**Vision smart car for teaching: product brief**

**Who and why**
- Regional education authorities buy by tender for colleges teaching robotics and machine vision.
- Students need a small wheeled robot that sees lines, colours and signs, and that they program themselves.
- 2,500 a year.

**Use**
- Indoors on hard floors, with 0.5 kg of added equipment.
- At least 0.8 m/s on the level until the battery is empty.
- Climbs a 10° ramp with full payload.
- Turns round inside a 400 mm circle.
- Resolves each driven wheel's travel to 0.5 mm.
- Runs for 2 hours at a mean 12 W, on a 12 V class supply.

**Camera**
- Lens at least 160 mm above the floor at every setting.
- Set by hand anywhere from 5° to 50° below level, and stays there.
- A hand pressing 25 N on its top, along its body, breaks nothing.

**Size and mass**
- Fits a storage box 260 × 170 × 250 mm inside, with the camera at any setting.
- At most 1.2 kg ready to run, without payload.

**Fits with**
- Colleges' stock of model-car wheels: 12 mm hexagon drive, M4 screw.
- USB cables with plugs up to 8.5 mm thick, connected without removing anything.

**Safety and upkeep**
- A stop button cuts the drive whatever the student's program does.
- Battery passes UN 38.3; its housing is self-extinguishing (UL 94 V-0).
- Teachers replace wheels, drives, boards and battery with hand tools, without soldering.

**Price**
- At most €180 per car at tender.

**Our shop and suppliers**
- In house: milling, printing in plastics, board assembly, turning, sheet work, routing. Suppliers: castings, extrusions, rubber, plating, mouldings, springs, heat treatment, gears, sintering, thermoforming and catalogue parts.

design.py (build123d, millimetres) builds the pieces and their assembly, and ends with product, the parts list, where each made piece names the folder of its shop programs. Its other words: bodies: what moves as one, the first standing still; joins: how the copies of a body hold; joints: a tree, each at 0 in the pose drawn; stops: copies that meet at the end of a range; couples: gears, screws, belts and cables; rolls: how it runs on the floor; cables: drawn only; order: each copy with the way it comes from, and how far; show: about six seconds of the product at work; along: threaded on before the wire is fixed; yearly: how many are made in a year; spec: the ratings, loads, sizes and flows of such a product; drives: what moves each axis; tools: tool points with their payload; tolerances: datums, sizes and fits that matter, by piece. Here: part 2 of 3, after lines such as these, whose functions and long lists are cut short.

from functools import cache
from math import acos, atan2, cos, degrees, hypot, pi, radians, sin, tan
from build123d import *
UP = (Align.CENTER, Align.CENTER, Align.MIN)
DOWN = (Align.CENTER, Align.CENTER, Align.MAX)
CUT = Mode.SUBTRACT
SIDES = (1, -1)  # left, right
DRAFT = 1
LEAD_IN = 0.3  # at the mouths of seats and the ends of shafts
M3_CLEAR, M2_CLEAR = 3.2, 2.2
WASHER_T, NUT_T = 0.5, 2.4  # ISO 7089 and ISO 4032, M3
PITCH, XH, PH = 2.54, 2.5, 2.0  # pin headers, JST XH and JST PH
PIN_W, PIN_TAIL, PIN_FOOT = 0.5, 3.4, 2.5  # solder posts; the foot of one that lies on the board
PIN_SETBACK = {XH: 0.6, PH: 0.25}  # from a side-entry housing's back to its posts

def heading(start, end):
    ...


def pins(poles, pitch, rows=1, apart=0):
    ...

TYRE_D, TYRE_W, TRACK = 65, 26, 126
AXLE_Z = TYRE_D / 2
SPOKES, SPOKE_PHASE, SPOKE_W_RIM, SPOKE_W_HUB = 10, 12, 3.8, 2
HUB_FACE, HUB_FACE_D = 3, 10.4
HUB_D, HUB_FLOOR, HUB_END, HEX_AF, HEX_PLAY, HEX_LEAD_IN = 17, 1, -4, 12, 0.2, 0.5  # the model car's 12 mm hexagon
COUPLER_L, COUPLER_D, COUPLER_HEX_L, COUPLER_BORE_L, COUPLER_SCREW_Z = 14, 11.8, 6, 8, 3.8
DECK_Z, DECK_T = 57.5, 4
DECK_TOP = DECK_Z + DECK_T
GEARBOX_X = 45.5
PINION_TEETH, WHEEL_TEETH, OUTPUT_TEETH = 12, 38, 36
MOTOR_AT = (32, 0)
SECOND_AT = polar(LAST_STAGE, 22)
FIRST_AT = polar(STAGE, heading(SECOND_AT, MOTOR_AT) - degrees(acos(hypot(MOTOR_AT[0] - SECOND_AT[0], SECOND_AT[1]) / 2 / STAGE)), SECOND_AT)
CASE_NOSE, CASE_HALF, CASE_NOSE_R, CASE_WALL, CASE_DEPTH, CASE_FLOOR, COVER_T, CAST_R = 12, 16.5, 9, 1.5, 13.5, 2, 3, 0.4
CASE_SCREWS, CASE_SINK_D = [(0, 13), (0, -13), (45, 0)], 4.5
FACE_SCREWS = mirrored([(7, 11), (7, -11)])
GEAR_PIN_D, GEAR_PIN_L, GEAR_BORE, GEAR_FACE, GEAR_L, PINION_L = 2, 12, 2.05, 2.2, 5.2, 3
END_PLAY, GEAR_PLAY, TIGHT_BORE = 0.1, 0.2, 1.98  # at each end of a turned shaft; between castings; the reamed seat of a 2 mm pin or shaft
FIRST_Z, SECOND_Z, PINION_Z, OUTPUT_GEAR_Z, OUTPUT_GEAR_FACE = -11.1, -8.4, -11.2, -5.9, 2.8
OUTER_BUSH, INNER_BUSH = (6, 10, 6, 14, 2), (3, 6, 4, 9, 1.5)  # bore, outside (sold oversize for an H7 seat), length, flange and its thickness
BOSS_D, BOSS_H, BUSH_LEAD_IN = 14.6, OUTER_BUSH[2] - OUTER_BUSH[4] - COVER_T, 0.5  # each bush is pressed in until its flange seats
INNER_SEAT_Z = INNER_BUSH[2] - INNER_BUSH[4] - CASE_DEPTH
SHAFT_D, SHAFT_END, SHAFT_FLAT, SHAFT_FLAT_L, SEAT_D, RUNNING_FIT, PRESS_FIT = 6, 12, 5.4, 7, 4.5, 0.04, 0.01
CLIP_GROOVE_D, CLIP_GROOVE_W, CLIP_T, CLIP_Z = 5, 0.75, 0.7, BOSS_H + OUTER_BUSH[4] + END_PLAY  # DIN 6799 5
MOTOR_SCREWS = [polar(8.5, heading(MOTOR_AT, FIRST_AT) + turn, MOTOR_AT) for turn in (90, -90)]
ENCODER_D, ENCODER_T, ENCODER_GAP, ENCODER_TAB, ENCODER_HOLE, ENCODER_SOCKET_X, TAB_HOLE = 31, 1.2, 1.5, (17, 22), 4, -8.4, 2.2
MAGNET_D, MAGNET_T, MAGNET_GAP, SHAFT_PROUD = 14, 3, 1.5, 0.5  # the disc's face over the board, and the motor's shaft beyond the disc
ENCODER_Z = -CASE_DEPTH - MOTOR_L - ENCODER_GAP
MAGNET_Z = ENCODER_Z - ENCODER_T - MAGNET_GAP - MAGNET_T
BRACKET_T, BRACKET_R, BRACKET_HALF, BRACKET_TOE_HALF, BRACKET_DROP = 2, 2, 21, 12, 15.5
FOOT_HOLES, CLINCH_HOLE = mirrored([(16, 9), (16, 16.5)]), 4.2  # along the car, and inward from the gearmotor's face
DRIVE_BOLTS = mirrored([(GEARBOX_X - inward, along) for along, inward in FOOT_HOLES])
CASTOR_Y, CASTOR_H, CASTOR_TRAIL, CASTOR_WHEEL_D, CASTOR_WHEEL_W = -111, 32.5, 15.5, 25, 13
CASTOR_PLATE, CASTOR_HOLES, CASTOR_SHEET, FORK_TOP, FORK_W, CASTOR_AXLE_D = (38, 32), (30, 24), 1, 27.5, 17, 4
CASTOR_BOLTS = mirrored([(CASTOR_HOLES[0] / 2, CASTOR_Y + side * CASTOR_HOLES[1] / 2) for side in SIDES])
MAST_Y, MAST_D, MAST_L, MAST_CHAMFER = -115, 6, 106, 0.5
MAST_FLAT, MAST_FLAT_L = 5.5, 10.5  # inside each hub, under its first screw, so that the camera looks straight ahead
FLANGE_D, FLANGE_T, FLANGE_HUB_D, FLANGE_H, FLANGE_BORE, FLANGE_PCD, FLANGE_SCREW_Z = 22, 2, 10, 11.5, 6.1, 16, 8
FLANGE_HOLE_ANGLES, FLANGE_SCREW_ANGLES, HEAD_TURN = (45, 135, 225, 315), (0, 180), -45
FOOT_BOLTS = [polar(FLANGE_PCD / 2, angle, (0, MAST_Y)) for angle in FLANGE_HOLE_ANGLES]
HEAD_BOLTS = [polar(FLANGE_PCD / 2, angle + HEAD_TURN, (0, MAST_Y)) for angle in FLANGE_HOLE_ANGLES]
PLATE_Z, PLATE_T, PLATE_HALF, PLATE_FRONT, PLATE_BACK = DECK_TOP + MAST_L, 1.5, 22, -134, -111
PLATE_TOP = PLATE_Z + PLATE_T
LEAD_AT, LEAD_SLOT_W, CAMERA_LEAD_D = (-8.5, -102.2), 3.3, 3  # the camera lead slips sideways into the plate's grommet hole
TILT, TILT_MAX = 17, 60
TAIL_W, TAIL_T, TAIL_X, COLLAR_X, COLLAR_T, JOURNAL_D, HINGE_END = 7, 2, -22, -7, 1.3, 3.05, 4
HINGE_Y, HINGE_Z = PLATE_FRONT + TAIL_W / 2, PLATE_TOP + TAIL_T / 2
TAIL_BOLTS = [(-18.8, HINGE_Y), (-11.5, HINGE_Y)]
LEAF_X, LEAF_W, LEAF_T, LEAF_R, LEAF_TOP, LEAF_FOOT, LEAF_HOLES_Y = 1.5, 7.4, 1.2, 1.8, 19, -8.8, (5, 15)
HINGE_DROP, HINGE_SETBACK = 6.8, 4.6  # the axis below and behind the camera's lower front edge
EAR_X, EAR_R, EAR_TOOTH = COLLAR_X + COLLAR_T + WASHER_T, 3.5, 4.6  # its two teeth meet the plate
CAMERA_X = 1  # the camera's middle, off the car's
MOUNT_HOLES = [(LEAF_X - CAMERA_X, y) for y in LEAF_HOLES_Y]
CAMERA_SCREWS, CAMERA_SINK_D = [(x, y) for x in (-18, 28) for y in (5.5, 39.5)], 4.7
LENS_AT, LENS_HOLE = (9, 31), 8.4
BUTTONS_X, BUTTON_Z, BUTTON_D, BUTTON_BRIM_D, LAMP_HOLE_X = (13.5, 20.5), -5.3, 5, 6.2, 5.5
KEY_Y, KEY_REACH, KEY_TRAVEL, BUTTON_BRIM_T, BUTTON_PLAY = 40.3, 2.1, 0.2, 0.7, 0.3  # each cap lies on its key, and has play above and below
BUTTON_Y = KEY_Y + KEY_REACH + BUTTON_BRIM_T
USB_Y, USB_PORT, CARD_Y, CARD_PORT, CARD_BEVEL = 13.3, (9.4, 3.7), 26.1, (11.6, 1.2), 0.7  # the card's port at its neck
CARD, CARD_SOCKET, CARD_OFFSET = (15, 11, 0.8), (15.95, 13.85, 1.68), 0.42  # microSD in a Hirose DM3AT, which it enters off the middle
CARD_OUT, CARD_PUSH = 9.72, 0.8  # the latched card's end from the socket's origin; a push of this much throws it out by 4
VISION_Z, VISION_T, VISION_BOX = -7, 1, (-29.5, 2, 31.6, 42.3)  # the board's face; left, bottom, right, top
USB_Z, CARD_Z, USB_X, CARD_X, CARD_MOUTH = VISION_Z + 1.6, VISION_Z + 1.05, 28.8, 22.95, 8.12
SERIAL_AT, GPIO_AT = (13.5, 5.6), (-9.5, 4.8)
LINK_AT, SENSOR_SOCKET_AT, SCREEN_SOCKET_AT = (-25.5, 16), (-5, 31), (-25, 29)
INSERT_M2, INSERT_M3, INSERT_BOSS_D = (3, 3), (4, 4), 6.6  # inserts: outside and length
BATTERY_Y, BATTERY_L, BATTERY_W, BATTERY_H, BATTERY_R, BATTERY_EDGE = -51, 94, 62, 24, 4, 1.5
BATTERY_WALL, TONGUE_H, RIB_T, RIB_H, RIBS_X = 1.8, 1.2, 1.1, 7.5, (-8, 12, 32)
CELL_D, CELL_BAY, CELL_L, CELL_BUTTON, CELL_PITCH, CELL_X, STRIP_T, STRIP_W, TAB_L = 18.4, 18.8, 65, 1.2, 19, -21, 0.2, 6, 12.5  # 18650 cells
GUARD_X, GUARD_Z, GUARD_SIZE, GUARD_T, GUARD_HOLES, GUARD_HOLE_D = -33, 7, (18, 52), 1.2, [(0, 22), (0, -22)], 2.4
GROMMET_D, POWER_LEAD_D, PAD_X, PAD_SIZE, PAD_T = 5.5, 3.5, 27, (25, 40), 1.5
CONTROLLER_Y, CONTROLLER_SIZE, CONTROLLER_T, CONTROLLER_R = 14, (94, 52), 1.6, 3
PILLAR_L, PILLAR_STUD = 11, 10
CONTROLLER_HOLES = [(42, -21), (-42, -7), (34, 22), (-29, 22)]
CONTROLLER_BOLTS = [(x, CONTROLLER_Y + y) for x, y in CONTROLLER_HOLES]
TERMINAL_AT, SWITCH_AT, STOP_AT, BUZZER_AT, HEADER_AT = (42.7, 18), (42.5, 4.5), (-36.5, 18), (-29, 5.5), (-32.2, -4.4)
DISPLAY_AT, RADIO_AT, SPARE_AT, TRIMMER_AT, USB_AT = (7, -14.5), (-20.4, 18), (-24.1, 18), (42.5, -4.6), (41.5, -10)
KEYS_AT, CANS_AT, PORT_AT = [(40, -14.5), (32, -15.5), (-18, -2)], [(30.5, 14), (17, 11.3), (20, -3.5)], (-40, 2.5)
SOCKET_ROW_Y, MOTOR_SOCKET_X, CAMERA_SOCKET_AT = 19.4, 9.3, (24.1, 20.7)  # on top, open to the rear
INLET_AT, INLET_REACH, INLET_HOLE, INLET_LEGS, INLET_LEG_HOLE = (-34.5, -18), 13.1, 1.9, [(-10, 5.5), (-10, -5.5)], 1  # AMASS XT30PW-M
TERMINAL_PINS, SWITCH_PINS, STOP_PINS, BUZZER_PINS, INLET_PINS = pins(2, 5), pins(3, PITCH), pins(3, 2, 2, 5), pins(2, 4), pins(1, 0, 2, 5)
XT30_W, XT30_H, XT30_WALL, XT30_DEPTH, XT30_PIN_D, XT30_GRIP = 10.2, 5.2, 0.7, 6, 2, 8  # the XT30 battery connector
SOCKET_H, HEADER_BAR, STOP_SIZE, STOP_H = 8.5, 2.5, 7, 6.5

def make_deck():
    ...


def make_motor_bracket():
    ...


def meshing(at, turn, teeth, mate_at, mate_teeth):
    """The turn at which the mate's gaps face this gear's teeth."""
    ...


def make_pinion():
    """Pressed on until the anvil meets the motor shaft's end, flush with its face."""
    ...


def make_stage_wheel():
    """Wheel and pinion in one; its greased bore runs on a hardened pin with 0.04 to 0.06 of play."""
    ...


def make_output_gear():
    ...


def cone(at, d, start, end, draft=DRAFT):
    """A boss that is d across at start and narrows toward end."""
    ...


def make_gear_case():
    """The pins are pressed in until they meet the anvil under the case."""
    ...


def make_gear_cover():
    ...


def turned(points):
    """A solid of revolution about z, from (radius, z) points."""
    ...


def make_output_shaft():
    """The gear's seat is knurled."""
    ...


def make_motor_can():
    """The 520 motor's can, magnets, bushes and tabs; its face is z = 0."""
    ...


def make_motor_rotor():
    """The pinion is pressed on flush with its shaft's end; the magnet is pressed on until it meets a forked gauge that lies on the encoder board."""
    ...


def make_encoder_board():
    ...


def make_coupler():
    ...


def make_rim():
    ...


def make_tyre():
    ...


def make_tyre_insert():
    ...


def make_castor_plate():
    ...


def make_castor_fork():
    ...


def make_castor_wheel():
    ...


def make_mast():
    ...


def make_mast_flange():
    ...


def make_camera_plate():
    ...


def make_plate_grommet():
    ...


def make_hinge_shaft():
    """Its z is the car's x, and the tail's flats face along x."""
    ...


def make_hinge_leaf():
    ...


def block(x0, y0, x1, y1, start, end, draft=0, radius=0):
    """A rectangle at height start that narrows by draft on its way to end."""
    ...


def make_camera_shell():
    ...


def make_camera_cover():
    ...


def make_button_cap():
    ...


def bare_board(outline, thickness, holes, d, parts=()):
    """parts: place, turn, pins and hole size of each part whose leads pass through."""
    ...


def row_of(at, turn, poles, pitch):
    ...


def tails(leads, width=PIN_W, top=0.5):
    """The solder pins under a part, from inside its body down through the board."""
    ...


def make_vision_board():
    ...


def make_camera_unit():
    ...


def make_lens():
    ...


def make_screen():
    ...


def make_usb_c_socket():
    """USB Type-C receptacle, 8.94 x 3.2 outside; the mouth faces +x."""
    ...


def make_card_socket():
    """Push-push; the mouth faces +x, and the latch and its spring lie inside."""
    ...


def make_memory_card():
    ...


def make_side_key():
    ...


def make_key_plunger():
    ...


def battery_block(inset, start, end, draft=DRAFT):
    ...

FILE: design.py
@cache
def battery_half():
    """What tray and lid share: the shell, the cells' cradles and the wall that ends them."""
    seam = BATTERY_H / 2
    with BuildPart() as ribs:
        for x in RIBS_X:
            add(block(x - RIB_T / 2, 0.8 - BATTERY_W / 2, x + RIB_T / 2, BATTERY_W / 2 - 0.8, BATTERY_WALL, RIB_H, DRAFT))
        with Locations(*[Location((0, k * CELL_PITCH, seam), (0, 90, 0)) for k in (-1, 0, 1)]):
            Cylinder(CELL_BAY / 2, BATTERY_L, mode=CUT)
        end = CELL_X - STRIP_T - 0.2
        add(block(end - RIB_T, 0.8 - BATTERY_W / 2, end, BATTERY_W / 2 - 0.8, BATTERY_WALL, RIB_H, DRAFT))
    with BuildPart() as half:
        add(battery_block(0, seam, 0))
        chamfer(half.faces().sort_by(Axis.Z)[0].edges(), BATTERY_EDGE)
        add(battery_block(BATTERY_WALL, seam, BATTERY_WALL), mode=CUT)
        fillet(half.edges().filter_by_position(Axis.Z, BATTERY_WALL - 0.1, BATTERY_WALL + 0.1), BATTERY_WALL / 2)
        add(ribs.part)
    return half.part


def grommet_hole():
    return Solid.make_cylinder(GROMMET_D / 2, 4, Plane((-BATTERY_L / 2 - 1, 0, BATTERY_H / 2), z_dir=(1, 0, 0)))


def make_battery_tray():
    seam = BATTERY_H / 2
    with BuildPart() as tray:
        add(battery_block(BATTERY_WALL / 2, seam, seam + TONGUE_H))
        add(battery_block(BATTERY_WALL, seam, seam + TONGUE_H, -DRAFT), mode=CUT)
        add(block(-BATTERY_L / 2, -4.5, -BATTERY_L / 2 + 3, 4.5, seam, seam + TONGUE_H), mode=CUT)
        add(battery_half())
        add([cone((GUARD_X + x, y), 4.8, BATTERY_WALL, GUARD_Z) for x, y in GUARD_HOLES])
        add([cone((GUARD_X + x, y), 1.8, GUARD_Z, 1.2, 0.5) for x, y in GUARD_HOLES], mode=CUT)
        add(grommet_hole(), mode=CUT)
    return tray.part


def make_battery_lid():
    seam = BATTERY_H / 2
    with BuildPart() as lid:
        add(battery_half())
        add(battery_block(BATTERY_WALL / 2 - 0.05, seam, seam - TONGUE_H - 0.1), mode=CUT)
        add(grommet_hole(), mode=CUT)
    return lid.part


def make_cell():
    shoulder = CELL_L - CELL_BUTTON
    return turned([(0, 0), (CELL_D / 2 - 0.4, 0), (CELL_D / 2, 0.5), (CELL_D / 2, shoulder - 0.5), (CELL_D / 2 - 0.4, shoulder), (3.3, shoulder), (3.3, CELL_L), (0, CELL_L)])


def slab(length, width, height):
    with BuildPart() as part:
        Box(length, width, height, align=UP)
    return part.part


def make_cell_link():
    return slab(STRIP_W, CELL_PITCH + STRIP_W, STRIP_T)


def make_cell_tab():
    return slab(STRIP_W, TAB_L, STRIP_T)


def make_thermistor():
    return slab(5, 2, 1)


def guard_sketch():
    with BuildSketch() as outline:
        RectangleRounded(*GUARD_SIZE, 1)
    return outline.sketch


def make_protection_board():
    return bare_board(guard_sketch(), GUARD_T, GUARD_HOLES, GUARD_HOLE_D)


def make_grommet():
    bore, waist, lip = POWER_LEAD_D / 2, GROMMET_D / 2, 4
    return turned([(bore, -2.5), (lip - 1, -2.5), (lip, 0), (waist, 0), (waist, BATTERY_WALL + 0.1), (lip, BATTERY_WALL + 0.1), (lip, BATTERY_WALL + 1.4), (bore, BATTERY_WALL + 1.4)])


def make_battery_pad():
    return slab(*PAD_SIZE, PAD_T)


def xt30_sketch(inset=0):
    """The XT30's section, looking along x; two bevelled corners key it."""
    with BuildSketch() as section:
        Rectangle(XT30_W - 2 * inset, XT30_H - 2 * inset)
        chamfer(section.vertices().group_by(Axis.X)[-1], 1.2 - inset / 2)
    return Plane.YZ * section.sketch


def xt30_contacts():
    return [Solid.make_cylinder(XT30_PIN_D / 2, XT30_DEPTH - 1, Plane((1, y, 0), z_dir=(1, 0, 0))) for _, y in INLET_PINS]


def make_power_plug():
    """XT30U-F; its nose points to +x from the origin, and the lead leaves toward -x."""
    with BuildPart() as plug:
        extrude(xt30_sketch(), XT30_GRIP, dir=(-1, 0, 0))
        extrude(xt30_sketch(XT30_WALL), XT30_DEPTH, dir=(1, 0, 0))
        add(xt30_contacts(), mode=CUT)
    return plug.part


# ---------------------------------------------------------------- controller and the parts that stand on the boards

def controller_sketch():
    with BuildSketch() as outline:
        RectangleRounded(*CONTROLLER_SIZE, CONTROLLER_R)
    return outline.sketch


def make_controller():
    return bare_board(controller_sketch(), CONTROLLER_T, CONTROLLER_HOLES, M3_CLEAR, [
        *[row_of((side * MOTOR_SOCKET_X, SOCKET_ROW_Y), 0, 6, XH) for side in SIDES], row_of(CAMERA_SOCKET_AT, 0, 4, PH),
        row_of(PORT_AT, 90, 3, PH), row_of(HEADER_AT, 0, 5, PITCH), row_of(DISPLAY_AT, 0, 6, PITCH),
        row_of(RADIO_AT, 90, 6, PITCH), row_of(SPARE_AT, 90, 4, PITCH), row_of(SWITCH_AT, 90, 3, PITCH),
        (TERMINAL_AT, 90, TERMINAL_PINS, 1.3), (STOP_AT, 0, STOP_PINS, 0.9), (BUZZER_AT, 0, BUZZER_PINS, 0.9),
        (INLET_AT, 0, INLET_PINS, INLET_HOLE), (INLET_AT, 0, INLET_LEGS, INLET_LEG_HOLE)])


JST = {XH: (2.45, -3.4, 2.35, 7), PH: (1.95, -2.8, 1.7, 6)}  # JST housings: beyond the end pins, front, back, height


@cache
def jst_socket(poles, pitch, angled=False, surface=False):
    end, front, back, high = JST[pitch]
    setback = PIN_SETBACK[pitch]
    half = (poles - 1) * pitch / 2 + end
    with BuildPart() as socket:
        add(block(-half, front, half, back, 0, high))
        add(block(0.7 - half, front + 0.7, half - 0.7, back - 0.7, 1.8, high), mode=CUT)
        with Locations(*[(side * (half - end), front, 3) for side in SIDES]):
            Box(1.4, 2, high, align=UP, mode=CUT)  # keyways
        with GridLocations(pitch, 1, poles, 1):
            Box(0.64, 0.64, high - 1, align=UP)
            if angled:  # the pins turn behind the housing, which lies on its back
                Box(PIN_W, PIN_W, setback, align=DOWN)
                with Locations((0, -PIN_W / 2, -setback)):
                    Box(PIN_W, back + PIN_W / 2 + (0 if surface else PIN_TAIL), PIN_W, align=(Align.CENTER, Align.MIN, Align.CENTER))
            if surface:
                with Locations((0, back, -setback)):
                    Box(PIN_W, PIN_W, PIN_FOOT, align=(Align.CENTER, Align.MAX, Align.MAX))
        if not angled:
            add(tails(pins(poles, pitch)))
    return socket.part


@cache
def jst_plug(poles, pitch):
    end, front, back, high = JST[pitch]
    half = (poles - 1) * pitch / 2 + end
    with BuildPart() as plug:
        add(block(0.7 - half, front + 0.7, half - 0.7, back - 0.7, 1.8, high))
        add(block(-half, front + 0.7, half, back - 0.7, high, high + 2))
        with Locations(*[(side * (half - end), front + 0.5, 3.2) for side in SIDES]):
            Box(1.2, 1, high - 3.2, align=UP)  # keys
        with GridLocations(pitch, 1, poles, 1):
            Box(0.64, 0.64, high - 0.8, align=UP, mode=CUT)
    return plug.part


def make_motor_socket():
    return jst_socket(6, XH, angled=True)


def make_motor_plug():
    return jst_plug(6, XH)


def make_serial_socket():
    return jst_socket(4, XH)


def make_camera_socket():
    return jst_socket(4, PH, angled=True)


def make_link_socket():
    return jst_socket(4, PH)


def make_link_plug():
    return jst_plug(4, PH)


def make_sensor_port():
    return jst_socket(3, PH)


def make_encoder_socket():
    """Soldered on top, so that no post comes near the motor's can."""
    return jst_socket(6, XH, angled=True, surface=True)


@cache
def header_socket(poles):
    with BuildPart() as socket:
        Box(poles * PITCH, HEADER_BAR, SOCKET_H, align=UP)
        with Locations((0, 0, 2)):
            with GridLocations(PITCH, 1, poles, 1):
                Box(0.64, 0.64, SOCKET_H, align=UP, mode=CUT)
        add(tails(pins(poles, PITCH)))
    return socket.part


def make_module_socket():
    return header_socket(6)


def make_spare_socket():
    return header_socket(4)


def pin_strip(poles, rows, pitch, high):
    with BuildPart() as strip:
        Box(poles * pitch, rows * pitch, pitch, align=UP)
        with GridLocations(pitch, pitch, poles, rows):
            Box(0.64, 0.64, high, align=UP)
        add(tails(pins(poles, pitch, rows, pitch)))
    return strip.part


def make_debug_header():
    return pin_strip(5, 1, PITCH, SOCKET_H)


def make_camera_header():
    return pin_strip(4, 2, PH, 6.5)


@cache
def make_module_pins():
    """A module's six pins; z = 0 is the top of its socket."""
    with BuildPart() as pins:
        Box(6 * PITCH, HEADER_BAR, HEADER_BAR, align=UP)
        with Locations((0, 0, -6)):
            with GridLocations(PITCH, 1, 6, 1):
                Box(0.64, 0.64, 11, align=UP)
    return pins.part


def module_board(x0, y0, x1, y1):
    with BuildPart() as board:
        add(block(x0, y0, x1, y1, HEADER_BAR, HEADER_BAR + 1.2, radius=1))
        with GridLocations(PITCH, 1, 6, 1):
            Hole(0.5, 10)
    return board.part


def make_display_board():
    with BuildPart() as board:
        add(module_board(-14, -2, 14, 24))
        with Locations((0, 11)):
            with GridLocations(23.5, 22, 2, 2):
                Hole(1, 10)
    return board.part


def make_display_glass():
    with BuildPart() as glass:
        add(block(-13.4, 3, 13.4, 19, HEADER_BAR + 1.2, HEADER_BAR + 2.9))
    return glass.part


def make_radio_board():
    return module_board(-7.8, -39, 7.8, 1.5)


def make_radio_sleeve():
    with BuildPart() as sleeve:
        add(block(-7.4, -38, 7.4, -2.5, HEADER_BAR + 1.2, HEADER_BAR + 3.6, 15, 1))
    return sleeve.part


def make_terminal_block():
    """Two poles at 5 mm; the wires enter from -y."""
    with BuildPart() as housing:
        with BuildSketch(Plane.YZ):
            Polygon((-4, 0), (3.6, 0), (3.6, 6.4), (3.2, 10), (-2.6, 10), (-4, 6.4), align=None)
        extrude(amount=5, both=True)
        with GridLocations(5, 1, 2, 1):
            with Locations((0, -4, 1.2)):
                Box(3.6, 6, 4.4, align=(Align.CENTER, Align.MIN, Align.MIN), mode=CUT)
            with Locations((0, 0, 8.2)):
                Cylinder(1.9, 2, align=UP, mode=CUT)
        add(tails(TERMINAL_PINS, 0.8))
    return housing.part


def make_power_switch():
    """Right-angle slide switch; the lever points to -y."""
    with BuildPart() as switch:
        add(block(-5.5, -4.5, 5.5, 2.2, 0, 5))
        add(block(-3.5, -4.5, 3.5, -1.5, 1, 4), mode=CUT)
        add(tails(SWITCH_PINS))
    return switch.part


def make_switch_lever():
    with BuildPart() as lever:
        add(block(-0.5, -8.5, 3.5, -1.5, 1, 4))
    return lever.part


def make_stop_switch():
    with BuildPart() as switch:
        Box(STOP_SIZE, STOP_SIZE, STOP_H, align=UP)
        add(tails(STOP_PINS))
    return switch.part


def make_stop_button():
    with BuildPart() as button:
        Box(5, 5, 4.5, align=UP)
        fillet(button.edges().filter_by(Axis.Z), 0.5)
    return button.part


def make_buzzer():
    with BuildPart() as buzzer:
        Cylinder(4.5, 5.5, align=UP)
        with Locations((0, 0, 5.5)):
            Hole(0.8, 1.5)
        add(tails(BUZZER_PINS))
    return buzzer.part


def make_capacitor():
    with BuildPart() as can:
        Cylinder(3.15, 7.7, align=UP)
        fillet(can.edges().group_by(Axis.Z)[-1], 0.4)
        Box(6.6, 6.6, 1, align=UP)
    return can.part


def make_key():
    with BuildPart() as key:
        Box(4.2, 3.2, 2.2, align=UP)
        Cylinder(1.3, 3.2, align=UP)
    return key.part


def make_trimmer():
    with BuildPart() as trimmer:
        Box(4.5, 4.5, 2.6, align=UP)
        Cylinder(1.5, 3.2, align=UP)
        with Locations((0, 0, 3.2)):
            Box(3, 0.5, 1, mode=CUT)
    return trimmer.part


def make_power_socket():
    """XT30PW-M, open toward -x; the origin lies between its pins, on the board."""
    mouth = Pos(-INLET_REACH, 0, XT30_H / 2)
    with BuildPart() as socket:
        extrude(mouth * xt30_sketch(), INLET_REACH + 1, dir=(1, 0, 0))
        extrude(mouth * xt30_sketch(XT30_WALL), XT30_DEPTH, dir=(1, 0, 0), mode=CUT)
        add([mouth * contact for contact in xt30_contacts()])
        add(tails(INLET_PINS, 1.2, 1.5))
        add(tails(INLET_LEGS, 0.6, 3))  # anchor legs, which take the pull of the plug
        for x, y in INLET_LEGS:
            add(block(x - 1, min(y, 0.85 * y), x + 1, max(y, 0.85 * y), 2, 3))
    return socket.part


def make_mini_usb_socket():
    """USB Mini-B receptacle; the mouth faces +x."""
    with BuildPart() as socket:
        add(block(-3.3, -3.85, 5.8, 3.85, 0, 3.9))
        with BuildSketch(Plane.YZ.offset(5.8)):
            with Locations((0, 1.95)):
                Rectangle(6.9, 3.1)
                Rectangle(5, 1.2, mode=CUT)
        extrude(amount=-6, mode=CUT)
    return socket.part


# ---------------------------------------------------------------- standard parts

def shank(d, length):
    return [(0, -length), (0.38 * d, -length), (d / 2, 0.12 * d - length)]


def screw(d, length, head, recess):
    """head: its outline from the shank up; recess: a hexagon's width, or None for a cross."""
    top = head[-1][1]
    with BuildPart() as part:
        add(turned([*shank(d, length), *head, (0, top)]))
        with BuildSketch(Plane.XY.offset(top)):
            if recess:
                RegularPolygon(recess / 2, 6, major_radius=False)
            else:
                Rectangle(d, d / 4)
                Rectangle(d / 4, d)
        extrude(amount=-0.38 * d, mode=CUT)
    return part.part


@cache
def pan_screw(d, length):
    wide, high = {2.2: (4.2, 1.8), 2.5: (5, 2.1), 3: (5.6, 2.4), 4: (8, 3.1)}[d]
    return screw(d, length, [(d / 2, 0), (wide / 2, 0), (wide / 2, 0.45 * high), (0.43 * wide, 0.78 * high), (0.29 * wide, high)], None)


@cache
def button_screw(length):
    return screw(3, length, [(1.5, 0), (2.85, 0), (2.85, 0.3), (2.3, 1.1), (1.3, 1.65)], 2)


@cache
def cap_screw(length):
    return screw(3, length, [(1.5, 0), (2.75, 0), (2.75, 2.7), (2.5, 3)], 2.5)


@cache
def countersunk_screw(length):
    return screw(2, length, [(1, -1.24), (2.24, 0)], 1.3)


@cache
def cross_countersunk_screw(length):
    return screw(2, length, [(1, -1.2), (1.9, -0.3), (1.9, 0)], None)


@cache
def set_screw(length):
    return screw(3, length, [(1.5, 0)], 1.5)


@cache
def ring(bore, outside, length, edge=0):
    with BuildPart() as part:
        Cylinder(outside / 2, length, align=UP)
        if bore:
            Hole(bore / 2)
        if edge:
            chamfer(part.edges().filter_by(GeomType.CIRCLE), edge)
    return part.part


def flanged_bush(bore, outside, length, flange, thickness):
    """The flange seats on z = 0, and the body goes down."""
    end, inner, outer = thickness - length, bore / 2, outside / 2
    return turned([(inner + LEAD_IN, thickness), (flange / 2, thickness), (flange / 2, 0), (outer, 0), (outer, end + LEAD_IN), (outer - LEAD_IN, end),
                   (inner + LEAD_IN, end), (inner, end + LEAD_IN), (inner, thickness - LEAD_IN)])


@cache
def hexagon(flats, length, collar=0):
    """An M3 nut or standoff, with the collar of a lock nut."""
    with BuildPart() as part:
        with BuildSketch():
            RegularPolygon(flats / 2, 6, major_radius=False)
        extrude(amount=length)
        add(ring(0, 1.18 * flats, length, 0.08 * flats), mode=Mode.INTERSECT)
        if collar:
            Cylinder(2.6, length + collar, align=UP)
        Hole(3 / 2)
    return part.part


def insert(d, outside, length):
    return turned([(d / 2, 0), (outside / 2, 0), (outside / 2, -length), (d / 2, -length)])


def make_board_pillar():
    with BuildPart() as pillar:
        add(hexagon(4.7, PILLAR_L))
        with Locations((0, 0, 1.5)):
            Cylinder(3 / 2, PILLAR_STUD + 1.5, align=DOWN)
    return pillar.part


@cache
def make_clinch_nut():
    return turned([(1.5, -0.9), (CLINCH_HOLE / 2, -0.9), (CLINCH_HOLE / 2, 0), (3.15, 0), (3.15, 1.5), (1.5, 1.5)])


def make_e_clip():
    with BuildPart() as clip:
        add(ring(CLIP_GROOVE_D, 11, CLIP_T))
        with BuildSketch():
            Polygon((0, -2.05), (2, -2.05), (6, -3.2), (6, 3.2), (2, 2.05), (0, 2.05), align=None)
        extrude(amount=CLIP_T, mode=CUT)
    return clip.part


# ---------------------------------------------------------------- places

FLIP = Rot(180, 0, 0)
SIDE_ENTRY = {pitch: Pos(0, PIN_SETBACK[pitch], JST[pitch][2]) * Rot(-90, 0, 0) for pitch in JST}  # a socket on its back, open toward +y
DRIVES = [Location(Plane((side * GEARBOX_X, 0, AXLE_Z), x_dir=(0, 1, 0), z_dir=(side, 0, 0))) for side in SIDES]
BRACKETS = [Location(Plane((side * GEARBOX_X, 0, AXLE_Z), x_dir=(0, side, 0), z_dir=(side, 0, 0))) for side in SIDES]
AXLES = [drive * Rot(0, 0, SPOKE_PHASE) for drive in DRIVES]
WHEELS = [axle * Pos(0, 0, TRACK / 2 - GEARBOX_X) for axle in AXLES]
COUPLERS = [wheel * Pos(0, 0, HUB_FLOOR - COUPLER_L) for wheel in WHEELS]
MOTORS = [drive * Pos(*MOTOR_AT, -CASE_DEPTH) for drive in DRIVES]
ENCODERS = [drive * Pos(*MOTOR_AT, ENCODER_Z) * FLIP for drive in DRIVES]
ENCODER_SOCKETS = [board * Pos(ENCODER_SOCKET_X, 0, ENCODER_T) * Rot(0, 0, 90) * SIDE_ENTRY[XH] for board in ENCODERS]
SECOND_TURN = meshing((0, 0), SPOKE_PHASE, OUTPUT_TEETH, SECOND_AT, PINION_TEETH)
FIRST_TURN = meshing(SECOND_AT, SECOND_TURN, WHEEL_TEETH, FIRST_AT, PINION_TEETH)
PINION_TURN = meshing(FIRST_AT, FIRST_TURN, WHEEL_TEETH, MOTOR_AT, PINION_TEETH)
STAGES = [drive * Pos(*at, z) * Rot(0, 0, turn) for drive in DRIVES for at, z, turn in ((FIRST_AT, FIRST_Z, FIRST_TURN), (SECOND_AT, SECOND_Z, SECOND_TURN))]
CASTOR = Pos(0, CASTOR_Y, 0)
FLANGES = [Pos(0, MAST_Y, DECK_TOP), Pos(0, MAST_Y, PLATE_Z) * Rot(0, 0, HEAD_TURN) * FLIP]
FLANGE_SCREWS = [flange * Rot(0, 0, angle) * Location((tip + 4, 0, FLANGE_SCREW_Z), (0, 90, 0))  # the one on the flat is tightened first, and seats the rod in the bore
                 for flange in FLANGES for angle, tip in zip(FLANGE_SCREW_ANGLES, (MAST_FLAT - MAST_D / 2, MAST_D / 2))]
HINGE = Location((0, HINGE_Y, HINGE_Z), (0, 90, 0))
HINGE_STACK = EAR_X + LEAF_T
LEAF = Location((0, HINGE_Y, HINGE_Z), (90 + TILT, 0, 0)) * Pos(0, HINGE_DROP, HINGE_SETBACK)
CAMERA = LEAF * Pos(CAMERA_X, 0)
VISION = CAMERA * Pos(0, 0, VISION_Z)
LINK = VISION * Pos(*LINK_AT, -VISION_T) * Rot(0, 180, 0) * Rot(0, 0, -90)
BATTERY = Pos(0, BATTERY_Y, DECK_TOP + PAD_T)
CELL_AXIS = BATTERY * Pos(CELL_X, 0, BATTERY_H / 2) * Rot(0, 90, 0)
CELLS = [CELL_AXIS * place for place in (Pos(0, CELL_PITCH), Pos(0, 0, CELL_L) * FLIP, Pos(0, -CELL_PITCH))]
THERMISTOR = BATTERY * Pos(CELL_X + 7, 0, BATTERY_H / 2) * Rot(-40, 0, 0) * Pos(0, 0, CELL_D / 2)
GUARD = BATTERY * Pos(GUARD_X, 0, GUARD_Z)
CONTROLLER = Pos(0, CONTROLLER_Y, DECK_TOP + PILLAR_L)
BOARD = CONTROLLER * Pos(0, 0, CONTROLLER_T)
MOTOR_SOCKETS = [BOARD * Pos(side * MOTOR_SOCKET_X, SOCKET_ROW_Y) * SIDE_ENTRY[XH] for side in SIDES]
CAMERA_SOCKET = BOARD * Pos(*CAMERA_SOCKET_AT) * SIDE_ENTRY[PH]
MODULES = [BOARD * Pos(*DISPLAY_AT), BOARD * Pos(*RADIO_AT) * Rot(0, 0, 90)]
DISPLAY, RADIO = (socket * Pos(0, 0, SOCKET_H) for socket in MODULES)
SWITCH = BOARD * Pos(*SWITCH_AT) * Rot(0, 0, 90)
POWER_PLUG = BOARD * Pos(INLET_AT[0] - INLET_REACH, INLET_AT[1], XT30_H / 2)

if __name__ == "__main__":
    gear_case, gear_cover, output_gear, pinion = make_gear_case(), make_gear_cover(), make_output_gear(), make_pinion()
    stage_wheel = make_stage_wheel()
    output_shaft, motor_can, motor_rotor, encoder_board, bracket = make_output_shaft(), make_motor_can(), make_motor_rotor(), make_encoder_board(), make_motor_bracket()
    coupler, rim, tyre, tyre_insert, flange = make_coupler(), make_rim(), make_tyre(), make_tyre_insert(), make_mast_flange()
    nut, washer, motor_plug, link_plug, cell, key = hexagon(5.5, NUT_T), ring(3.2, 7, WASHER_T), make_motor_plug(), make_link_plug(), make_cell(), make_key()
    lock_nut = hexagon(5.5, NUT_T, 1.6)
    assembly = Compound(children=[
        Pos(0, 0, DECK_Z) * make_deck(),  # Deck-1
        *[place * bracket for place in BRACKETS],  # Motor bracket
        *[Pos(*at, DECK_Z - BRACKET_T) * FLIP * make_clinch_nut() for at in DRIVE_BOLTS],  # Clinch nut
        *[Pos(*at, DECK_TOP) * button_screw(8) for at in DRIVE_BOLTS],  # Bracket screw
        *[drive * Pos(*at, BRACKET_T) * button_screw(5) for drive in DRIVES for at in FACE_SCREWS],  # Face screw
        *[drive * gear_case for drive in DRIVES],  # Gear case
        *[drive * gear_cover for drive in DRIVES],  # Gear cover
        *[drive * Pos(*at) * countersunk_screw(8) for drive in DRIVES for at in CASE_SCREWS],  # Case screw
        *[drive * Pos(*at, -CASE_DEPTH) * ring(0, GEAR_PIN_D, GEAR_PIN_L, 0.2) for drive in DRIVES for at in (FIRST_AT, SECOND_AT)],  # Gear pin
        *[drive * Pos(0, 0, BOSS_H) * flanged_bush(*OUTER_BUSH) for drive in DRIVES],  # Outer bush
        *[drive * Pos(0, 0, INNER_SEAT_Z) * flanged_bush(*INNER_BUSH) for drive in DRIVES],  # Inner bush
        *[place * stage_wheel for place in STAGES],  # Stage wheel
        *[axle * Pos(0, 0, OUTPUT_GEAR_Z) * output_gear for axle in AXLES],  # Output gear
        *[axle * output_shaft for axle in AXLES],  # Output shaft
        *[axle * Pos(0, 0, CLIP_Z) * make_e_clip() for axle in AXLES],  # Shaft clip
        *[drive * Pos(*MOTOR_AT, PINION_Z) * Rot(0, 0, PINION_TURN) * pinion for drive in DRIVES],  # Pinion
        *[place * motor_can for place in MOTORS],  # Motor can
        *[place * motor_rotor for place in MOTORS],  # Motor rotor
        *[drive * Pos(*at, CASE_FLOOR - CASE_DEPTH) * pan_screw(2.5, 5) for drive in DRIVES for at in MOTOR_SCREWS],  # Motor screw
        *[place * encoder_board for place in ENCODERS],  # Encoder board
        *[place * make_encoder_socket() for place in ENCODER_SOCKETS],  # Encoder socket
        *[drive * Pos(*MOTOR_AT, MAGNET_Z) * ring(TIGHT_BORE, MAGNET_D, MAGNET_T, LEAD_IN) for drive in DRIVES],  # Encoder magnet
        *[place * coupler for place in COUPLERS],  # Coupler
        *[place * Location((0, SHAFT_FLAT - SHAFT_D / 2 + 4, COUPLER_SCREW_Z), (-90, 0, 0)) * set_screw(4) for place in COUPLERS],  # Set screw
        *[wheel * rim for wheel in WHEELS],  # Rim
        *[wheel * tyre for wheel in WHEELS],  # Tyre
        *[wheel * tyre_insert for wheel in WHEELS],  # Tyre insert
        *[wheel * Pos(0, 0, HUB_FACE) * ring(4.3, 9, 0.8) for wheel in WHEELS],  # Wheel washer
        *[wheel * Pos(0, 0, HUB_FACE + 0.8) * pan_screw(4, 8) for wheel in WHEELS],  # Wheel screw
        CASTOR * make_castor_plate(),  # Castor plate-1
        CASTOR * make_castor_fork(),  # Castor fork-1
        CASTOR * Location((0, -CASTOR_TRAIL, CASTOR_WHEEL_D / 2), (0, 90, 0)) * make_castor_wheel(),  # Castor wheel-1
        *[Pos(*at, CASTOR_H) * hexagon(4.7, DECK_Z - CASTOR_H) for at in CASTOR_BOLTS],  # Castor standoff
        *[Pos(*at, CASTOR_H - CASTOR_SHEET) * FLIP * button_screw(6) for at in CASTOR_BOLTS],  # Castor screw
        *[Pos(*at, DECK_TOP) * pan_screw(3, 10) for at in CASTOR_BOLTS],  # Standoff screw
        Pos(0, MAST_Y, DECK_TOP) * make_mast(),  # Mast-1
        *[place * flange for place in FLANGES],  # Mast flange
        *[place * pan_screw(3, 4) for place in FLANGE_SCREWS],  # Mast screw
        *[Pos(*at, DECK_TOP + FLANGE_T) * button_screw(12) for at in FOOT_BOLTS],  # Flange screw

        *[Pos(*at, DECK_Z) * FLIP * washer for at in FOOT_BOLTS + CONTROLLER_BOLTS],  # Deck washer
        *[Pos(*at, DECK_Z - WASHER_T) * FLIP * lock_nut for at in FOOT_BOLTS + CONTROLLER_BOLTS],  # Deck nut
        Pos(0, 0, PLATE_Z) * make_camera_plate(),  # Camera plate-1
        Pos(*LEAD_AT, PLATE_Z) * make_plate_grommet(),  # Plate grommet-1
        *[Pos(*at, z) * button_screw(6) for bolts, z in ((HEAD_BOLTS, PLATE_TOP), (TAIL_BOLTS, PLATE_TOP + TAIL_T)) for at in bolts],  # Plate screw
        *[Pos(*at, PLATE_Z - FLANGE_T) * Rot(0, 0, heading((0, MAST_Y), at) + 30) * FLIP * nut for at in HEAD_BOLTS],  # Plate nut
        *[Pos(*at, PLATE_Z) * FLIP * nut for at in TAIL_BOLTS],  # Plate nut
        HINGE * make_hinge_shaft(),  # Hinge shaft-1
        *[HINGE * Pos(0, 0, x) * ring(3.2, 6, WASHER_T) for x in (EAR_X - WASHER_T, HINGE_STACK)],  # Friction washer
        *[HINGE * Pos(0, 0, HINGE_STACK + k * WASHER_T) * washer for k in (2, 4)],  # Hinge washer
        *[HINGE * Pos(0, 0, HINGE_STACK + k * WASHER_T) * washer for k in (1, 3)],  # Wave washer
        HINGE * Pos(0, 0, HINGE_STACK + 5 * WASHER_T) * lock_nut,  # Hinge nut-1
        LEAF * make_hinge_leaf(),  # Hinge leaf-1
        *[CAMERA * Pos(*at, LEAF_T) * cap_screw(5) for at in MOUNT_HOLES],  # Leaf screw
        CAMERA * make_camera_shell(),  # Camera shell-1
        CAMERA * make_camera_cover(),  # Camera cover-1
        *[CAMERA * Pos(*at) * insert(3, *INSERT_M3) for at in MOUNT_HOLES],  # Cover insert
        *[VISION * Pos(*at, -VISION_T) * insert(2, *INSERT_M2) for at in CAMERA_SCREWS],  # Shell insert
        *[CAMERA * Pos(*at, -0.15) * cross_countersunk_screw(10) for at in CAMERA_SCREWS],  # Camera screw
        *[CAMERA * Location((x, BUTTON_Y, BUTTON_Z), (-90, 0, 0)) * make_button_cap() for x in BUTTONS_X],  # Button cap
        VISION * Pos(0, 0, -VISION_T) * make_vision_board(),  # Vision board-1
        VISION * Pos(*LENS_AT) * make_camera_unit(),  # Camera unit-1
        VISION * Pos(*LENS_AT, 5.6) * make_lens(),  # Lens-1
        CAMERA * make_screen(),  # Screen-1
        VISION * Pos(USB_X, USB_Y) * make_usb_c_socket(),  # Camera USB socket-1
        VISION * Pos(CARD_X, CARD_Y + CARD_OFFSET) * make_card_socket(),  # Card socket-1
        CAMERA * Pos(CARD_X + CARD_OUT, CARD_Y, CARD_Z) * make_memory_card(),  # Memory card-1
        *[VISION * Pos(x, KEY_Y) * make_side_key() for x in BUTTONS_X],  # Side key
        *[VISION * Pos(x, KEY_Y) * make_key_plunger() for x in BUTTONS_X],  # Key plunger
        VISION * Pos(*GPIO_AT) * make_camera_header(),  # Camera header-1
        VISION * Pos(*SERIAL_AT) * make_serial_socket(),  # Serial socket-1
        LINK * make_link_socket(),  # Link socket-1
        *[place * link_plug for place in (LINK, CAMERA_SOCKET)],  # Link plug
        *[Pos(side * PAD_X, BATTERY_Y, DECK_TOP) * make_battery_pad() for side in SIDES],  # Battery pad
        BATTERY * make_battery_tray(),  # Battery tray-1
        BATTERY * Pos(0, 0, BATTERY_H) * FLIP * make_battery_lid(),  # Battery lid-1
        *[place * cell for place in CELLS],  # Cell
        *[place * Pos(0, 0, CELL_L - CELL_BUTTON) * ring(7.5, 17.5, 0.25) for place in CELLS],  # Cell insulator
        *[CELL_AXIS * Pos(0, y, z) * make_cell_link() for y, z in ((CELL_PITCH / 2, CELL_L), (-CELL_PITCH / 2, -STRIP_T))],  # Cell link
        *[CELL_AXIS * Pos(0, side * (CELL_PITCH + (TAB_L - STRIP_W) / 2), z) * make_cell_tab() for side, z in zip(SIDES, (-STRIP_T, CELL_L))],  # Cell tab
        THERMISTOR * make_thermistor(),  # Thermistor-1
        GUARD * make_protection_board(),  # Protection board-1
        *[GUARD * Pos(*at, GUARD_T) * pan_screw(2.2, 6.5) for at in GUARD_HOLES],  # Protection screw
        BATTERY * Location((-BATTERY_L / 2, 0, BATTERY_H / 2), (0, 90, 0)) * make_grommet(),  # Lead grommet-1
        POWER_PLUG * make_power_plug(),  # Power plug-1
        *[Pos(*at, DECK_TOP) * make_board_pillar() for at in CONTROLLER_BOLTS],  # Board pillar
        CONTROLLER * make_controller(),  # Controller-1
        *[BOARD * Pos(*at) * button_screw(5) for at in CONTROLLER_HOLES],  # Board screw
        *[place * make_motor_socket() for place in MOTOR_SOCKETS],  # Motor socket
        *[place * motor_plug for place in ENCODER_SOCKETS + MOTOR_SOCKETS],  # Motor plug
        CAMERA_SOCKET * make_camera_socket(),  # Camera socket-1
        CONTROLLER * Pos(*USB_AT) * FLIP * make_mini_usb_socket(),  # Controller USB socket-1
        BOARD * Pos(*INLET_AT) * make_power_socket(),  # Power socket-1
        BOARD * Pos(*TERMINAL_AT) * Rot(0, 0, 90) * make_terminal_block(),  # Terminal block-1
        SWITCH * make_power_switch(),  # Power switch-1
        SWITCH * make_switch_lever(),  # Switch lever-1
        BOARD * Pos(*STOP_AT) * make_stop_switch(),  # Stop switch-1
        BOARD * Pos(*STOP_AT, STOP_H) * make_stop_button(),  # Stop button-1
        BOARD * Pos(*BUZZER_AT) * make_buzzer(),  # Buzzer-1
        BOARD * Pos(*HEADER_AT) * make_debug_header(),  # Debug header-1
        BOARD * Pos(*TRIMMER_AT) * make_trimmer(),  # Mode trimmer-1
        BOARD * Pos(*KEYS_AT[0]) * key,  # Reset key-1
        *[BOARD * Pos(*at) * key for at in KEYS_AT[1:]],  # Key
        *[BOARD * Pos(*at) * make_capacitor() for at in CANS_AT],  # Capacitor
        BOARD * Pos(*PORT_AT) * Rot(0, 0, 90) * make_sensor_port(),  # Sensor port-1
        BOARD * Pos(*SPARE_AT) * Rot(0, 0, 90) * make_spare_socket(),  # Spare socket-1
        *[place * make_module_socket() for place in MODULES],  # Module socket
        DISPLAY * make_module_pins(),  # Display pins-1
        DISPLAY * make_display_board(),  # Display board-1
        DISPLAY * make_display_glass(),  # Display glass-1
        RADIO * make_module_pins(),  # Radio pins-1
        RADIO * make_radio_board(),  # Radio board-1
        RADIO * make_radio_sleeve(),  # Radio sleeve-1
    ])


# ---------------------------------------------------------------- product

def made(folder, material, finish, **more):
    return {"folder": folder, "material": material, "finish": finish, **more}


def standard(name, finish="zinc steel"):
    return {"bought": name, "finish": finish}


def unit(name, material, finish, grams, **more):
    return {"bought": name, "material": material, "finish": finish, "grams": grams, **more}


def thread(d, pitch, start, end, male=False):
    return {"male": male, "d": d, "pitch": pitch, "from": list(start), "to": list(end)}


def copies(name, first, last=None):
    """Copies 1 to first, or first to last."""
    return [f"{name}-{k}" for k in (range(first, last + 1) if last else range(1, first + 1))]


def point(place, *at):
    return [round(v, 3) for v in (place * Pos(*at)).position]


def way(place, *along):
    return [round(v, 5) for v in (place * Pos(*along)).position - place.position]


def put(names, side=None, travel=20):
    step = {"put": [names] if isinstance(names, str) else names}
    return {**step, "from": list(side), "travel": travel} if side else step


ABOVE, BELOW = (0, 0, 1), (0, 0, -1)
BLACK, BLACK_STEEL, WHITE, BLUE = "#202124 plastic", "blackened steel", "#f2f1ec plastic", "#2f6fd0 plastic"
BUSH_BRONZE = "sintered bronze SINT-A50, oil-soaked"
MOTOR_UNIT = "brushed DC motor 520, 12 V, 11000 rpm, 4 W, 3 A stalled, with rear shaft"
CASTOR_UNIT = "swivel castor, top plate 38 x 32, 25 x 13 polypropylene wheel, 10 kg"
CAMERA_UNIT = "camera unit OV2640, 2 megapixels, 2.8 V, with 24-way flex"
DISPLAY_UNIT = "OLED display module 0.96 inch, 128 x 64, 3.3 V, six pins"
RADIO_UNIT = "Bluetooth serial module, 5 V, six pins"
SWITCH_UNIT = "slide switch SPDT, right angle, 30 V 0.5 A"
KEY_UNIT = "tactile switch 3.5 x 2.9, side push, 1.6 N, with its own dome spring"
STOP_UNIT = "latching push switch 7 x 7, 30 V 0.1 A"

# Screws that end in metal threads or plain nuts carry a pre-applied locking patch; the nuts on the deck and the hinge have nylon inserts.
pieces = {
    "Deck": made("deck", "acrylic", "#121315 gloss plastic"),
    "Motor bracket": made("motor_bracket", "steel DC01", "zinc steel"),
    "Clinch nut": standard("CLINCH M3"),
    "Bracket screw": standard("ISO7380 M3x8", BLACK_STEEL),
    "Face screw": standard("ISO7380 M3x5"),
    "Gear case": made("gear_case", "zinc", "zinc"),
    "Gear cover": made("gear_cover", "zinc", "zinc"),
    "Case screw": standard("ISO10642 M2x8"),
    "Gear pin": unit("hardened dowel pin 2 m6 x 12, steel, ISO 8734", "hardened steel, 60 HRC", "steel", 0.3),
    "Outer bush": unit("flanged sintered bush 6 x 10 x 6, flange 14 x 2", BUSH_BRONZE, "bronze", 2.99),
    "Inner bush": unit("flanged sintered bush 3 x 6 x 4, flange 9 x 1.5", BUSH_BRONZE, "bronze", 0.91),
    "Stage wheel": made("stage_wheel", "alloy steel 42CrMo4", "steel"),
    "Output gear": made("output_gear", "free-cutting steel 11SMnPb30", "steel"),
    "Pinion": made("pinion", "brass C360", "brass"),
    "Output shaft": made("output_shaft", "steel C45", "steel"),
    "Shaft clip": standard("DIN6799 5", BLACK_STEEL),
    "Motor can": unit(MOTOR_UNIT, "steel", "zinc steel", 48, threads=[thread(2.5, 0.45, (x - MOTOR_AT[0], y, 0), (x - MOTOR_AT[0], y, -3)) for x, y in MOTOR_SCREWS]),
    "Motor rotor": unit(MOTOR_UNIT, "steel", "copper", 24),
    "Motor screw": standard("ISO7045 M2.5x5"),
    "Encoder board": made("encoder_board", "FR4", "green"),
    "Encoder socket": unit("JST XH socket S6B-XH-SM4-TB, 6 poles, side entry, surface mount, 3 A", "PA66", WHITE, 0.9),
    "Encoder magnet": unit("plastic-bonded ferrite encoder disc 14 x 3, 13 pole pairs, to press on a 2 mm shaft", "ferrite", BLACK, 1.6),
    "Coupler": made("coupler", "brass C360", "brass"),
    "Set screw": standard("ISO4026 M3x4", BLACK_STEEL),
    "Rim": made("rim", "ABS", BLACK),
    "Tyre": made("tyre", "rubber NR", "black rubber"),
    "Tyre insert": made("tyre_insert", "foam", "dark grey foam"),
    "Wheel washer": standard("ISO7089 M4"),
    "Wheel screw": standard("ISO7045 M4x8"),
    "Castor plate": unit(CASTOR_UNIT, "steel", "zinc steel", 11),
    "Castor fork": unit(CASTOR_UNIT, "steel", "zinc steel", 13),
    "Castor wheel": unit(CASTOR_UNIT, "PP", WHITE, 5.5),
    "Castor standoff": unit("hexagon standoff M3 x 25, female-female, 4.7 across flats, brass", "brass", "brass", 3, threads=[thread(3, 0.5, (0, 0, 0), (0, 0, DECK_Z - CASTOR_H))]),
    "Castor screw": standard("ISO7380 M3x6"),
    "Standoff screw": standard("ISO7045 M3x10", BLACK_STEEL),
    "Mast": made("mast", "stainless steel 303", "stainless steel"),
    "Mast flange": made("mast_flange", "free-cutting steel 11SMnPb30", "nickel"),
    "Mast screw": standard("ISO7045 M3x4", "nickel"),
    "Flange screw": standard("ISO7380 M3x12", BLACK_STEEL),
    "Deck washer": standard("ISO7089 M3"),
    "Deck nut": standard("ISO10511 M3"),
    "Camera plate": made("camera_plate", "aluminium 7075-T6", "#1d1e20 paint"),
    "Plate grommet": unit("split rubber grommet for a 5.5 mm hole in 1.5 mm sheet and a 3 mm lead", "rubber", "black rubber", 0.12),
    "Plate screw": standard("ISO7380 M3x6", BLACK_STEEL),
    "Plate nut": standard("ISO4032 M3", BLACK_STEEL),
    "Hinge shaft": made("hinge_shaft", "free-cutting steel 11SMnPb30", BLACK_STEEL),
    "Friction washer": unit("small washer ISO 7092, 3.2 x 6 x 0.5, 300 HV", "steel", BLACK_STEEL, 0.08),
    "Hinge washer": standard("ISO7089 M3", BLACK_STEEL),
    "Wave washer": standard("DIN137 M3", BLACK_STEEL),
    "Hinge nut": standard("ISO10511 M3", BLACK_STEEL),
    "Hinge leaf": made("hinge_leaf", "steel C45", BLACK_STEEL),
    "Leaf screw": standard("ISO4762 M3x5", BLACK_STEEL),
    "Camera shell": made("camera_shell", "ABS", BLACK),
    "Camera cover": made("camera_cover", "PA6-GF30", BLACK),
    "Cover insert": standard("INSERT M3x4", "brass"),
    "Shell insert": standard("INSERT M2x3", "brass"),
    "Camera screw": unit("countersunk screw with cross recess, ISO 7046 M2 x 10", "steel", BLACK_STEEL, 0.24, threads=[thread(2, 0.4, (0, 0, -1.2), (0, 0, -10), True)]),
    "Button cap": made("button_cap", "ABS", WHITE),
    "Vision board": made("vision_board", "FR4", "black"),
    "Camera unit": unit(CAMERA_UNIT, "PC", BLACK, 0.6),
    "Lens": unit(CAMERA_UNIT, "glass", "#b0407a plastic", 0.02),
    "Screen": unit("LCD screen 2.0 inch, 320 x 240, 3.3 V, with cover glass and 12-way flex", "glass", "#0b0d12 gloss plastic", 9),
    "Camera USB socket": unit("USB Type-C receptacle, 16 pins", "stainless steel", "dark grey steel", 0.8),
    "Card socket": unit("microSD card socket Hirose DM3AT-SF-PEJM5, push-push, with its own eject spring", "stainless steel", "steel", 0.4),
    "Memory card": unit("microSD memory card", "epoxy", "#b0605a plastic", 0.25),
    "Side key": unit(KEY_UNIT, "PA66", "steel", 0.03),
    "Key plunger": unit(KEY_UNIT, "PA66", BLACK, 0.004),
    "Camera header": unit("pin header 2x4, 2 mm pitch, straight", "PBT", BLACK, 0.3),
    "Serial socket": unit("JST XH socket B4B-XH-A, 4 poles, 3 A", "PA66", WHITE, 0.5),
    "Link socket": unit("JST PH socket B4B-PH-K, 4 poles, 2 A", "PA66", WHITE, 0.3),
    "Link plug": unit("JST PH plug PHR-4 with crimp contacts, 2 A", "PA66", WHITE, 0.2),
    "Battery pad": unit("self-adhesive hook-and-loop pad pair 25 x 40, low profile", "PA6", "black fabric", 0.8),
    "Battery tray": made("battery_tray", "ABS V0", BLACK),
    "Battery lid": made("battery_lid", "ABS V0", BLACK),
    "Cell": unit("lithium-ion cell 18650, 3.7 V, 2550 mAh, 7.65 A continuous", "steel DC01", "#4aa8c8 plastic", 45),
    "Cell insulator": unit("self-adhesive fish-paper ring for the plus end of an 18650", "card", "#5d7f68 paint", 0.05),
    "Cell link": unit("nickel-plated steel strip 6 x 0.2, precut 25 long", "steel DC01", "nickel", 0.26),
    "Cell tab": unit("nickel-plated steel strip 6 x 0.2, precut 12.5 long", "steel DC01", "nickel", 0.14),
    "Thermistor": unit("NTC thermistor 10 k, film type", "epoxy", BLACK, 0.05),
    "Protection board": made("protection_board", "FR4", "green"),
    "Protection screw": standard("TAPPING 2.2x6.5"),
    "Lead grommet": unit("strain relief grommet for a 5.5 mm hole and 3.5 mm lead", "rubber", "black rubber", 0.2),
    "Power plug": unit("battery plug XT30U-F, keyed, 15 A", "PA66", BLACK, 1),
    "Board pillar": unit("male-female hexagon standoff M3 x 11 + 10, 4.7 across flats, brass", "brass", "brass", 1.8,
                         threads=[thread(3, 0.5, (0, 0, 0), (0, 0, -PILLAR_STUD), True), thread(3, 0.5, (0, 0, PILLAR_L), (0, 0, 1.5))]),
    "Controller": made("controller", "FR4", "black"),
    "Board screw": standard("ISO7380 M3x5", BLACK_STEEL),
    "Motor socket": unit("JST XH socket S6B-XH-A-1, 6 poles, side entry, 3 A", "PA66", WHITE, 0.9),
    "Motor plug": unit("JST XH plug XHP-6 with crimp contacts, 3 A", "PA66", WHITE, 0.6),
    "Camera socket": unit("JST PH socket S4B-PH-K, 4 poles, side entry, 2 A", "PA66", WHITE, 0.3),
    "Controller USB socket": unit("USB Mini-B receptacle", "brass", "nickel", 0.9),
    "Power socket": unit("battery socket XT30PW-M, for boards, keyed, 15 A", "PA66", BLACK, 1),
    "Terminal block": unit("screw terminal KF301-2P, 5 mm, 300 V 10 A", "PA66", BLUE, 1.8),
    "Power switch": unit(SWITCH_UNIT, "steel", "nickel", 1),
    "Switch lever": unit(SWITCH_UNIT, "PA66", BLACK, 0.1),
    "Stop switch": unit(STOP_UNIT, "PA66", BLACK, 0.5),
    "Stop button": unit(STOP_UNIT, "acetal (POM)", BLUE, 0.15),
    "Buzzer": unit("magnetic buzzer 9 x 5.5, 5 V 30 mA", "PBT", BLACK, 0.8),
    "Debug header": unit("programming pin strip, 5 poles, 2.54 mm, 3 A", "PBT", BLACK, 0.3),
    "Mode trimmer": unit("trimmer potentiometer 4.5 x 4.5, 10 k", "PA66", BLUE, 0.1),
    "Reset key": unit("tactile switch 4.2 x 3.2, surface mount, red, 1.6 N", "PA66", "#c8362e plastic", 0.1),
    "Key": unit("tactile switch 4.2 x 3.2, surface mount, 1.6 N", "PA66", "nickel", 0.1),
    "Capacitor": unit("electrolytic capacitor 100 uF 25 V, 6.3 x 7.7", "aluminium", "aluminium", 0.4),
    "Sensor port": unit("JST PH socket B3B-PH-K, 3 poles, 2 A", "PA66", WHITE, 0.2),
    "Spare socket": unit("module socket strip, 4 poles, 2.54 mm, 3 A", "PBT", BLACK, 0.2),
    "Module socket": unit("module socket strip, 6 poles, 2.54 mm, 3 A", "PBT", BLACK, 0.3),
    "Display pins": unit(DISPLAY_UNIT, "brass", "tin", 0.4),
    "Display board": unit(DISPLAY_UNIT, "FR4", "#27506e plastic", 1.8),
    "Display glass": unit(DISPLAY_UNIT, "glass", "#55554f gloss plastic", 1.6),
    "Radio pins": unit(RADIO_UNIT, "brass", "tin", 0.4),
    "Radio board": unit(RADIO_UNIT, "FR4", "#3f8f9c plastic", 1.6),
    "Radio sleeve": unit(RADIO_UNIT, "PET", "#b9d3ee plastic", 1.4),
}

HANDS = {1: "left", 2: "right"}  # by the number of the copy
ACROSS = [1, 0, 0]
RATIO = OUTPUT_TEETH / PINION_TEETH * (WHEEL_TEETH / PINION_TEETH) ** 2  # 30.08
MOTOR_RPM = 11000
WHEEL_PIECES = ["Output shaft", "Output gear", "Shaft clip", "Coupler", "Set screw", "Rim", "Tyre", "Tyre insert", "Wheel washer", "Wheel screw"]
ON_VISION_FRONT = ["Camera USB socket-1", "Card socket-1", "Camera header-1", "Serial socket-1"]
ON_CONTROLLER = ["Power socket-1", "Terminal block-1", "Buzzer-1", "Debug header-1", "Mode trimmer-1", "Reset key-1", *copies("Key", 2), *copies("Capacitor", 3),
                 "Sensor port-1", "Spare socket-1", *copies("Module socket", 2), *copies("Motor socket", 2), "Camera socket-1"]
UNDER_CONTROLLER = ["Controller USB socket-1"]

bodies = {
    "frame": ["Deck-1"],
    "castor fork": ["Castor fork-1"],
    "castor wheel": ["Castor wheel-1"],
    "camera": ["Hinge leaf-1", *copies("Leaf screw", 2), "Camera shell-1", "Camera cover-1", *copies("Cover insert", 2), *copies("Shell insert", 4),
               *copies("Camera screw", 4), *copies("Side key", 2), "Vision board-1", "Camera unit-1", "Lens-1", "Screen-1", "Memory card-1",
               *ON_VISION_FRONT, "Link socket-1", "Link plug-1"],
}
joints = [
    {"name": "castor swivel", "type": "hinge", "on": "frame", "moves": "castor fork", "at": [0, CASTOR_Y, FORK_TOP], "axis": [0, 0, 1]},
    {"name": "castor roll", "type": "hinge", "on": "castor fork", "moves": "castor wheel", "at": [0, CASTOR_Y - CASTOR_TRAIL, CASTOR_WHEEL_D / 2], "axis": ACROSS},
    {"name": "camera tilt", "type": "hinge", "on": "frame", "moves": "camera", "at": [EAR_X, HINGE_Y, HINGE_Z], "axis": ACROSS,
     "range": [-TILT, TILT_MAX - TILT], "holds_by": ["Friction washer-2", "Hinge leaf-1"]},  # the nut sets 0.1 to 0.15 N m; the camera's weight asks 0.01
]
joins = [
    *[[name, "Vision board-1", "solder"] for name in ON_VISION_FRONT + copies("Side key", 2) + ["Link socket-1"]],
    *[[name, "Controller-1", "solder"] for name in ON_CONTROLLER + UNDER_CONTROLLER + ["Power switch-1", "Stop switch-1"]],
    *[[name, "Camera cover-1", "press"] for name in copies("Cover insert", 2)],  # knurled, and melted in
    *[[name, "Camera shell-1", "press"] for name in copies("Shell insert", 4)],  # knurled, and melted in
    *[[name, other, "glue"] for name in copies("Battery pad", 2) for other in ("Deck-1", "Battery tray-1")],  # each pad is two halves, which part by hand
    *[[f"Cell link-{k}", f"Cell-{cell}", "weld"] for k in (1, 2) for cell in (k, k + 1)],  # spot welds, from one side
    ["Cell tab-1", "Cell-1", "weld"], ["Cell tab-2", "Cell-3", "weld"], ["Thermistor-1", "Cell-2", "glue"],
    *[[name, "Battery tray-1", "glue"] for name in copies("Cell", 3)],  # bedded in silicone
    *[[f"Cell insulator-{k}", f"Cell-{k}", "glue"] for k in (1, 2, 3)],
    ["Battery lid-1", "Battery tray-1", "weld"],  # ultrasonic, on a ridge along the tongue that melts away
    ["Camera unit-1", "Vision board-1", "glue"], ["Screen-1", "Camera shell-1", "glue"],  # by double-sided tape
    # Plugs and modules are held by their contact springs and pull out by hand; the card is latched, and a push ejects it
    ["Memory card-1", "Card socket-1", "press"], ["Link plug-1", "Link socket-1", "press"], ["Link plug-2", "Camera socket-1", "press"], ["Power plug-1", "Power socket-1", "press"],
    ["Display pins-1", "Module socket-1", "press"], ["Radio pins-1", "Module socket-2", "press"],
    *[[f"Motor plug-{k + n}", f"{socket}-{k}", "press"] for k in HANDS for n, socket in ((0, "Encoder socket"), (2, "Motor socket"))],
    ["Display pins-1", "Display board-1", "solder"], ["Display glass-1", "Display board-1", "glue"], ["Radio pins-1", "Radio board-1", "solder"],
    ["Radio sleeve-1", "Radio board-1", "glue"],  # a shrink sleeve over the radio's parts
]
couples, drives, drive_steps = [], [], []
